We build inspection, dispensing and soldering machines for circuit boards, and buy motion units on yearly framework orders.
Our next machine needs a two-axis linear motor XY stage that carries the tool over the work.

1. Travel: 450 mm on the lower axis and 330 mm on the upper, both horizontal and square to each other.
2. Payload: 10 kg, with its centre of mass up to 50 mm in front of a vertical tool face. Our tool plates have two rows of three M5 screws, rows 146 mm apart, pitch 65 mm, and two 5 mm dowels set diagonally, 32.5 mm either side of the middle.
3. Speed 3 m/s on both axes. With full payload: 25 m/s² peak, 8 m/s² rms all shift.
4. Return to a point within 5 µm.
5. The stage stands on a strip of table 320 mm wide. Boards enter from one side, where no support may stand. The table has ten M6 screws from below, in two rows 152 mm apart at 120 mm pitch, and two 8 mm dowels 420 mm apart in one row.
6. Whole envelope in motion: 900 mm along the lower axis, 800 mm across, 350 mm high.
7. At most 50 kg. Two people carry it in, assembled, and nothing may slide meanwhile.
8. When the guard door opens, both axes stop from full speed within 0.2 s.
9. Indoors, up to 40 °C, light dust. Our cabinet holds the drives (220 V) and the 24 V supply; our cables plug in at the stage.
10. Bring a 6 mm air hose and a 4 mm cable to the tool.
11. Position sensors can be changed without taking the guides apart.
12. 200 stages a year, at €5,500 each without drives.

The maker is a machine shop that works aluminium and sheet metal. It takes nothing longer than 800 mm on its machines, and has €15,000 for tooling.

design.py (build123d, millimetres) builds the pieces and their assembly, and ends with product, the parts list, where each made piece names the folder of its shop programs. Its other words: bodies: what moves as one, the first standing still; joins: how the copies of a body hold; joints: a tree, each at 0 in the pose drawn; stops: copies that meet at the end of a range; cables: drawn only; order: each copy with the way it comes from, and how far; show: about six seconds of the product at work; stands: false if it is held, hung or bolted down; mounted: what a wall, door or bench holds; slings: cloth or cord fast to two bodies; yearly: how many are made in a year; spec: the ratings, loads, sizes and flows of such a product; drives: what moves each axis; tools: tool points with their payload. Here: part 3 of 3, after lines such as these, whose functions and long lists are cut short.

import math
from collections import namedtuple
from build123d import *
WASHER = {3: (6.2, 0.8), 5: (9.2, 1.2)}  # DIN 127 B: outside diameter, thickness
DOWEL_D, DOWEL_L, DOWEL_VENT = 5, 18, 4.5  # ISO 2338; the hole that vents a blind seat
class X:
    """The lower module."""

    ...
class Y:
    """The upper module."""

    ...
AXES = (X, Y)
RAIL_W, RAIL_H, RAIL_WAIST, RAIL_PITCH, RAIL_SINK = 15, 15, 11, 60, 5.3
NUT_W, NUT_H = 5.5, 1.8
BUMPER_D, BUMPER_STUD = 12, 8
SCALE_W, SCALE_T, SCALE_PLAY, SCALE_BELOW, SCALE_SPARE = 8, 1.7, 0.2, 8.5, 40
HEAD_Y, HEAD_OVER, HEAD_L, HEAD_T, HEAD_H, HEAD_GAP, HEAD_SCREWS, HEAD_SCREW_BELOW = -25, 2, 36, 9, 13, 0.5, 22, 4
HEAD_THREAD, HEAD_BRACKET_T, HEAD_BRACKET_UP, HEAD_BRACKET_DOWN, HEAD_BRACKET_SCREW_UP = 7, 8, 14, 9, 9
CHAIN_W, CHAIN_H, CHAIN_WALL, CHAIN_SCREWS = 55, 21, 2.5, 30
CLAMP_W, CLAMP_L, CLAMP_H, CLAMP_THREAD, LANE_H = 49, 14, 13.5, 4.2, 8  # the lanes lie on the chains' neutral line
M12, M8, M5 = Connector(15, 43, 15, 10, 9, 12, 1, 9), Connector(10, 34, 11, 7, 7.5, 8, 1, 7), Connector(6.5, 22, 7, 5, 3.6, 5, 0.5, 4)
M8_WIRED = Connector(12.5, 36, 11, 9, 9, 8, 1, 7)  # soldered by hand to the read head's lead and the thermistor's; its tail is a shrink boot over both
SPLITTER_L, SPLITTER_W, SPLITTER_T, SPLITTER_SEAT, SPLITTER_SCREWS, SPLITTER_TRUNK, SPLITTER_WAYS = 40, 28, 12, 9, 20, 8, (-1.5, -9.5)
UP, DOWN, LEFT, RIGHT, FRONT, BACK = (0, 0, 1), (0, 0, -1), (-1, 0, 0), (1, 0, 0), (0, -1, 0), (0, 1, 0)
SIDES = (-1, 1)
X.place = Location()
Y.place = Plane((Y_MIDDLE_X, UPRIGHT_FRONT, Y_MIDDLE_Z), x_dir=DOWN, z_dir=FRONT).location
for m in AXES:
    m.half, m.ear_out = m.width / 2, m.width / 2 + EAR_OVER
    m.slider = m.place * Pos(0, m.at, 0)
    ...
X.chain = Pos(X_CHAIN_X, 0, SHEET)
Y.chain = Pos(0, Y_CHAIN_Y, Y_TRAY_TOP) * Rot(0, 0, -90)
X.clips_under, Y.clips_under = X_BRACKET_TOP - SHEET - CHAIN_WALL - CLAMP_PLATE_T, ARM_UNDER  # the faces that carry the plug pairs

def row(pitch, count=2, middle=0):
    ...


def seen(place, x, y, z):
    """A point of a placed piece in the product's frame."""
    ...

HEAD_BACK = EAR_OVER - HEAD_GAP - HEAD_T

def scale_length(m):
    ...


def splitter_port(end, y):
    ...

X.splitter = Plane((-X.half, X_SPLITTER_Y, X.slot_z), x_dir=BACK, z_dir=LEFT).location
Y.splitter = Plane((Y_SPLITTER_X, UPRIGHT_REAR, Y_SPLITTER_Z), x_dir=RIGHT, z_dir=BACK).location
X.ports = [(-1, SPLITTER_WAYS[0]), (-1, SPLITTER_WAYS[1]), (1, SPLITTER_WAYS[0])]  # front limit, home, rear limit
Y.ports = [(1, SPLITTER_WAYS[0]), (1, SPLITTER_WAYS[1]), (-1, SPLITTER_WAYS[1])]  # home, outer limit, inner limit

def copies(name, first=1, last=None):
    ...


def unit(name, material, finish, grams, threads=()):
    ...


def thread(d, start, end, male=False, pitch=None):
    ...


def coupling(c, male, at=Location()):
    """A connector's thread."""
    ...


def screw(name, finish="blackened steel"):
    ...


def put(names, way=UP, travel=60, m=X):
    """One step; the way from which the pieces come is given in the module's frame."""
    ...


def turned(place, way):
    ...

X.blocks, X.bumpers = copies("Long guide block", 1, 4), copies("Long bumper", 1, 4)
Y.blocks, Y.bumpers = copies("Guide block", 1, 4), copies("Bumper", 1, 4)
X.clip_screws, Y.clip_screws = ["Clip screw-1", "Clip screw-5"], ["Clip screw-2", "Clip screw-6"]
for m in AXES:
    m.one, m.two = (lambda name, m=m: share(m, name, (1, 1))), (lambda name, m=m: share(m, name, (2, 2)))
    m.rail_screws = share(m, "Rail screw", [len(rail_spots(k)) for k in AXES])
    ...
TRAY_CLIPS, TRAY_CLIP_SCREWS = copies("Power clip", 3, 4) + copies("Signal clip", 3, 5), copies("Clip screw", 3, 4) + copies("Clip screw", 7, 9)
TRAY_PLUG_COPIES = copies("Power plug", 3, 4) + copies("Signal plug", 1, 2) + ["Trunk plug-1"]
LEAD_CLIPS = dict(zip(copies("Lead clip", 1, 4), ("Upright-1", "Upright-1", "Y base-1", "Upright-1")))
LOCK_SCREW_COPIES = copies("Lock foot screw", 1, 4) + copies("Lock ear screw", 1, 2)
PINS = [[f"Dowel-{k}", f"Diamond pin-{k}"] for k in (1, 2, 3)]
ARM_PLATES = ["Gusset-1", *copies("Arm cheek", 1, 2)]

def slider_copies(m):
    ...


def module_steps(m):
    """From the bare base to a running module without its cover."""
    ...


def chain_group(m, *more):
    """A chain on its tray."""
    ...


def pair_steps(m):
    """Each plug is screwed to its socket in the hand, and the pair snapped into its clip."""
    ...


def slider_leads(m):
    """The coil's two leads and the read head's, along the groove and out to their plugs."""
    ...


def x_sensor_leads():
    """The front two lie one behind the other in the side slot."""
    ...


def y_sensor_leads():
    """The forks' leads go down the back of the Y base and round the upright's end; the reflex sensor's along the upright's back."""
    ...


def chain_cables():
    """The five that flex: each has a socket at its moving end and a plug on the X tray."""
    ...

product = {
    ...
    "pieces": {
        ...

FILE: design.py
        **{f"{m.name} scale": unit(f"self-adhesive magnetic scale tape {SCALE_W} x {scale_length(m)}, with stainless cover strip", "stainless steel", "stainless steel", grams) for m, grams in ((X, 36), (Y, 28))},
        "Read head": unit("magnetic linear encoder read head, 1 um, 5 V, IP67", "zinc", "zinc steel", 18, [thread(3, (HEAD_BACK, y, -HEAD_SCREW_BELOW), (HEAD_BACK + HEAD_THREAD, y, -HEAD_SCREW_BELOW)) for y in row(HEAD_SCREWS)]),
        "Fork sensor": unit("fork photo sensor, gap 5, 24 V", "PBT", "black plastic", 4),
        "Reflex sensor": unit("photo sensor with background suppression, set to 55 mm, 24 V", "PBT", "black plastic", 10),
        **{name: unit(f"polyurethane bumper {BUMPER_D} x {m.bumper_l} with M4 stud", "polyurethane", "#d2b437 plastic", 4, [thread(4, (0, 0, 0), (0, 0, -BUMPER_STUD), male=True)])
           for m, name in ((X, "Long bumper"), (Y, "Bumper"))},
        "X chain": unit("enclosed drag chain 55 x 21, bend radius 36, with divider and end brackets", "PA6", "#2b2b2d plastic", 260),
        "Y chain": unit("enclosed drag chain 55 x 21, bend radius 45, with divider and end brackets", "PA6", "#2b2b2d plastic", 170),
        "Strain relief": unit("split strain relief block for drag chain, rubber lined, 7 ways", "PA6", "black plastic", 7, [thread(3, (x, 0, 0), (x, 0, CLAMP_THREAD)) for x in row(CHAIN_SCREWS)]),
        **{f"{use} {part}": unit(f"moulded {kind.format(part)}, IP67", "PBT", "black plastic", grams, [coupling(c, part == "plug")]) for use, kind, c, grams, parts in (
            ("Power", "M12 {}, S-coded, 3 + PE, screened, 630 V 12 A", M12, 22, ("plug", "socket")), ("Signal", "M8 {}, 8 poles, screened, 30 V 1.5 A", M8, 8, ("plug", "socket")),
            ("Trunk", "M8 {}, 6 poles, 30 V 1.5 A", M8, 8, ("plug", "socket")), ("Sensor", "M5 {}, 3 poles, 60 V 1 A", M5, 2, ("plug",))) for part in parts},
        "Feedback plug": unit("hand-wired M8 plug, 8 solder cups, screened, 30 V 1.5 A, IP67, with shrink boot", "PBT", "black plastic", 12, [coupling(M8_WIRED, True)]),
        **{f"{use} clip": unit(f"snap clip for M{c.thread} connectors", "PA6", "black plastic", 1) for use, c in (("Power", M12), ("Signal", M8))},
        "Lead clip": unit("self-adhesive cable clip 12 x 12", "PA6", "black plastic", 0.4),
        "Sensor splitter": unit("passive sensor splitter, 4 x M5 to M8, 24 V", "PBT", "black plastic", 22,
                                [coupling(M8, True, splitter_port(-1, SPLITTER_TRUNK)), *[coupling(M5, False, splitter_port(end, y)) for end in SIDES for y in SPLITTER_WAYS]]),
        "Earth lug": unit("crimp ring terminal M5, bare, for 4 mm2", "copper", "tin", 1.5),
        **{name: unit("square nut DIN 562 M3", "steel", "zinc steel", 0.3, [thread(3, (0, 0, 0), (0, 0, -NUT_H))]) for name in ("Mount nut", "Splitter nut")},
        **{name: unit(f"spring lock washer M{d}, DIN 127 B, {d + 0.1} x {WASHER[d][0]} x {WASHER[d][1]}", "spring steel", "zinc steel", grams) for name, d, grams in (("Mount washer", 3, 0.1), ("Lock washer", 5, 0.4))},
        "Dowel": {"bought": f"ISO2338 {DOWEL_D}x{DOWEL_L}"},
        "Diamond pin": unit(f"diamond locating pin {DOWEL_D} m6 x {DOWEL_L}, hardened", "steel", "ground steel", 2.4),
        "Rail screw": screw("ISO4762 M4x16"), "Track screw": screw("ISO10642 M4x12", "stainless steel"), "Cover screw": screw("ISO10642 M3x10"), "X chain screw": screw("ISO10642 M3x8"),
        **{f"{m.name} block screw": screw(f"ISO4762 M4x{m.block_screw_l}") for m in AXES},
        **{f"{m.name} coil screw": screw(f"ISO4762 M5x{m.coil_screw_l}") for m in AXES},
        "X plate screw": screw("ISO4762 M6x20"), "X corner screw": screw("ISO4762 M4x16"), "Y plate screw": screw("ISO4762 M5x20"), "Y corner screw": screw("ISO4762 M3x16"),
        "Y base screw": screw("ISO4762 M5x20"), "Y base rear screw": screw("ISO4762 M6x40"),
        **{name: screw(size, "zinc steel") for name, size in (
            ("Adapter screw", "ISO4762 M5x16"), ("Carrying bar screw", "ISO4762 M5x16"), ("Upright screw", "ISO4762 M5x16"), ("Strain relief screw", "ISO4762 M3x8"),
            ("Head bracket screw", "ISO10642 M3x16"), ("Head screw", "ISO10642 M3x10"), ("Clamp plate screw", "ISO10642 M3x6"), ("Clip screw", "ISO10642 M3x6"))},
        **{name: screw(f"ISO7380 {size}", "zinc steel") for name, size in (
            ("Vane screw", "M3x20"), ("Retainer screw", "M3x6"), ("Mount screw", "M3x8"), ("Sensor screw", "M3x8"), ("Inner sensor screw", "M3x16"), ("X tray screw", "M4x10"), ("Y tray screw", "M4x10"),
            ("Bracket screw", "M4x10"), ("Y chain screw", "M3x8"), ("Splitter screw", "M3x14"), ("Lock foot screw", "M4x20"), ("Lock ear screw", "M4x12"), ("Earth screw", "M5x12"))},
    },
    "bodies": {
        "frame": ["X base-1"],
        "X slide": [*slider_copies(X), "Clamp plate-1", *copies("Clamp plate screw", 1, 2), "Strain relief-5", *copies("Strain relief screw", 1, 2),
                    "Adapter plate-1", "Upright-1", *copies("Adapter screw", 1, 4), *copies("Upright screw", 1, 10), *sum(PINS, []), *copies("Transit lock", 1, 2), *LOCK_SCREW_COPIES,
                    "Y base-1", *copies("Y base screw", 1, 4), *copies("Y base rear screw", 1, 2), "Y cover-1", *Y.cover_screw_copies,
                    *copies("Y end plate", 1, 2), *copies("Y plate screw", 1, 4), *copies("Y corner screw", 1, 4), *Y.bumpers,
                    *copies("Y rail", 1, 2), *Y.rail_screws, *copies("Y magnet segment", 1, Y.segments), *Y.track_screws, "Y scale-1",
                    *Y.mounts, *Y.mount_nuts, *Y.mount_washers, *Y.mount_screws, *Y.forks, *Y.fork_screws, "Reflex sensor-1", *copies("Inner sensor screw", 1, 2),
                    "Y chain tray-1", *copies("Y tray screw", 1, 3), "Y chain-1", Y.clamps[0], *Y.chain_screws[0],
                    *Y.one("Sensor splitter"), *Y.two("Splitter screw"), *Y.sensor_plugs, "Trunk socket-1", *LEAD_CLIPS],
        "Y slide": [*slider_copies(Y), *ARM_PLATES],
    },
    # Every screw without a lock washer is set with medium thread locker, but for those of the transit locks and the carrying bars.
    "joins": [*[[c, "Y chain bracket-1", "weld"] for c in ARM_PLATES],  # TIG, stitched along the arm
              ["X scale-1", "X base-1", "glue"], ["Y scale-1", "Y base-1", "glue"], *[[c, on, "glue"] for c, on in LEAD_CLIPS.items()],
              *[[c, clip, "snap"] for c, clip in zip(X.sockets + Y.sockets + TRAY_PLUG_COPIES, X.clips + Y.clips + TRAY_CLIPS)],
              *[[c, "X carriage-1", "press"] for c in PINS[0]], *[[c, "Upright-1", "press"] for c in PINS[1] + PINS[2]]],
    "joints": [{"name": m.name, "type": "slide", "on": on, "moves": f"{m.name} slide", "at": seen(m.slider, 0, 0, m.ledge + RAIL_H), "axis": turned(m.place, BACK),
                "range": [-m.overrun - m.at, m.overrun - m.at]} for m, on in ((X, "frame"), (Y, "X slide"))],  # from bumper to bumper
    "stops": [{"joint": m.name, "at": s * m.overrun - m.at, "between": [f"{m.name} carriage-1", m.bumpers[s + 1]]} for m in AXES for s in SIDES],
    "drives": [{"joint": m.name, "by": [f"{m.name} magnet segment-2", f"{m.name} coil-1"], "rated": m.rated, "peak": m.peak, "speed": 3000, "brake": False} for m in AXES],
    "tools": [{"on": "Y carriage-1", "at": seen(Y.slider, 0, 0, Y.ear_top), "payload_kg": 10}],
    "slings": [["X chain-1", "frame", "X slide"], ["Y chain-1", "X slide", "Y slide"]],
    # Supply, from a cabinet that is left out, with the fuses and both drives. Its cables end at the five plugs on the X tray, the X splitter's plug and the earth lug.
    #   Drive X, 220 V three-phase, 4.5 A (18 A for 1 s): power plug -> X motor cable -> plug pair in the X chain's moving end -> X coil.
    #   Drive Y, 220 V three-phase, 2.3 A (10 A for 1 s): power plug -> Y motor cable, through both chains -> plug pair under the arm -> Y coil.
    #   A motor cable's three phases and earth core are of 0.5 mm2, which bears either drive's lasting and peak current. The screens run through the plugs' shells.
    #   5 V, 0.3 A from each drive's feedback input: signal plug -> screened encoder cable of four pairs -> plug pair -> read head. The drives find the magnets' phase at power-up.
    #   The fourth pair goes to the coil's thermistor, which has reinforced insulation and trips its drive.
    #   24 V, 0.2 A from the cabinet, to the drives' limit and home inputs: X splitter -> three leads -> X fork sensors; trunk plug -> Y sensor cable -> Y splitter -> two fork sensors and the reflex sensor.
    #   Earth: the machine's 4 mm2 conductor -> lug on the X base, and each motor cable's earth core -> its coil's frame -> its carriage; bare seats under the screws bond the rest.
    # Stopping. The motors are the only brakes, and there are no fans. The stage runs inside the machine's guard.
    #   The drives hold the speed to what peak thrust can stop within the stroke (with 10 kg, 3 m/s takes X 150 and Y 120), and move at 0.25 m/s until they are homed.
    #   Door and stop button give stop category 1: a safety relay has both drives brake at peak thrust, and opens their safe-torque-off inputs 0.2 s later.
    #   A limit sensor or a loss of mains starts the same braking; the motors then feed the drives' links, and brake resistors take the rest.
    #   A drive that trips or is dead shorts its coil through a normally closed dynamic-brake relay. The bumpers take only what speed is left.
    "cables": [*slider_leads(X), *slider_leads(Y), *chain_cables(), *x_sensor_leads(), *y_sensor_leads()],
    "order": [
        *module_steps(X), put("X cover-1"), put(X.cover_screw_copies),  # the Y cables are laid in their way before the cover closes it
        put("Carrying bar-1", FRONT), put(copies("Carrying bar screw", 1, 2), FRONT), put("Carrying bar-2", BACK), put(copies("Carrying bar screw", 3, 4), BACK),
        put("Earth lug-1", LEFT), put("Lock washer-1", LEFT), put("Earth screw-1", LEFT),
        put(X.one("Sensor splitter"), LEFT), put(X.two("Splitter screw"), LEFT), put(X.sensor_plugs[:2], FRONT, 10), put(X.sensor_plugs[2], BACK, 10),
        put("X chain bracket-1", LEFT), put(X.two("Bracket screw"), LEFT, 110),
        chain_group(X, put(TRAY_CLIPS), put(TRAY_CLIP_SCREWS)), put("@X chain", DOWN, 110), put(copies("X tray screw", 1, 2), LEFT, 110), put(TRAY_PLUG_COPIES, travel=25),
        {"group": "clamp plate", "steps": [put("Clamp plate-1"), put([X.clamps[1], *X.clips], DOWN), put(copies("Clamp plate screw", 1, 2)), put(X.clip_screws, DOWN)]},
        put("@clamp plate", DOWN, 30), put(X.chain_screws[1]), *pair_steps(X),
        {"group": "bracket", "steps": [put("Upright-1"), put(PINS[1], DOWN), put(PINS[2], FRONT), put("Adapter plate-1", DOWN), put(copies("Upright screw", 1, 10), DOWN),
                                       put("Strain relief-5", DOWN), put(copies("Strain relief screw", 1, 2))]},
        put(PINS[0]), put("@bracket"), put(copies("Adapter screw", 1, 4)),
        {"group": "Y module", "steps": module_steps(Y)}, put("@Y module", m=Y), put(copies("Y base screw", 1, 4), travel=90, m=Y), put(copies("Y base rear screw", 1, 2), BACK, 80),
        put("Y cover-1", m=Y), put(Y.cover_screw_copies, m=Y),
        put(["Reflex sensor-1", *Y.one("Sensor splitter"), *copies("Transit lock", 1, 2), *copies("Lead clip", 1, 3)], BACK), put("Lead clip-4", RIGHT, 20),
        put([*copies("Inner sensor screw", 1, 2), *Y.two("Splitter screw"), *LOCK_SCREW_COPIES], BACK), put(Y.sensor_plugs[:2], RIGHT, 10), put([Y.sensor_plugs[2], "Trunk socket-1"], LEFT, 15),
        chain_group(Y), put("@Y chain", BACK, 90), put(copies("Y tray screw", 1, 3), BACK, 90),
        {"group": "arm", "steps": [put("Y chain bracket-1"), put("Gusset-1", (0, -1, 1), 30), put("Arm cheek-1", LEFT), put("Arm cheek-2", RIGHT), put(Y.clips, DOWN), put(Y.clip_screws, DOWN), *pair_steps(Y)]},
        put("@arm"), put(Y.two("Bracket screw")), put(Y.clamps[1], DOWN, 30), put(Y.chain_screws[1]),
    ],
    "show": [{"move": {"X": -220, "Y": -325}, "seconds": 1.2}, {"move": {"Y": 4}, "seconds": 0.8}, {"move": {"X": 0}, "seconds": 0.6}, {"move": {"Y": -325}, "seconds": 0.8},
             {"move": {"X": 215}, "seconds": 0.6}, {"move": {"Y": 4}, "seconds": 0.8}, {"move": {"X": 0, "Y": 0}, "seconds": 1.2}],
    "stands": False,
    "mounted": ["X base-1"],
    "spec": {"grams": 45000, "volts": 220,
             "loads": [{"on": "Y carriage-1", "newtons": 100, "way": DOWN},  # the payload
                       *[{"on": f"{m.name} coil-1", "newtons": m.pull, "way": turned(m.place, DOWN)} for m in AXES]]},
}
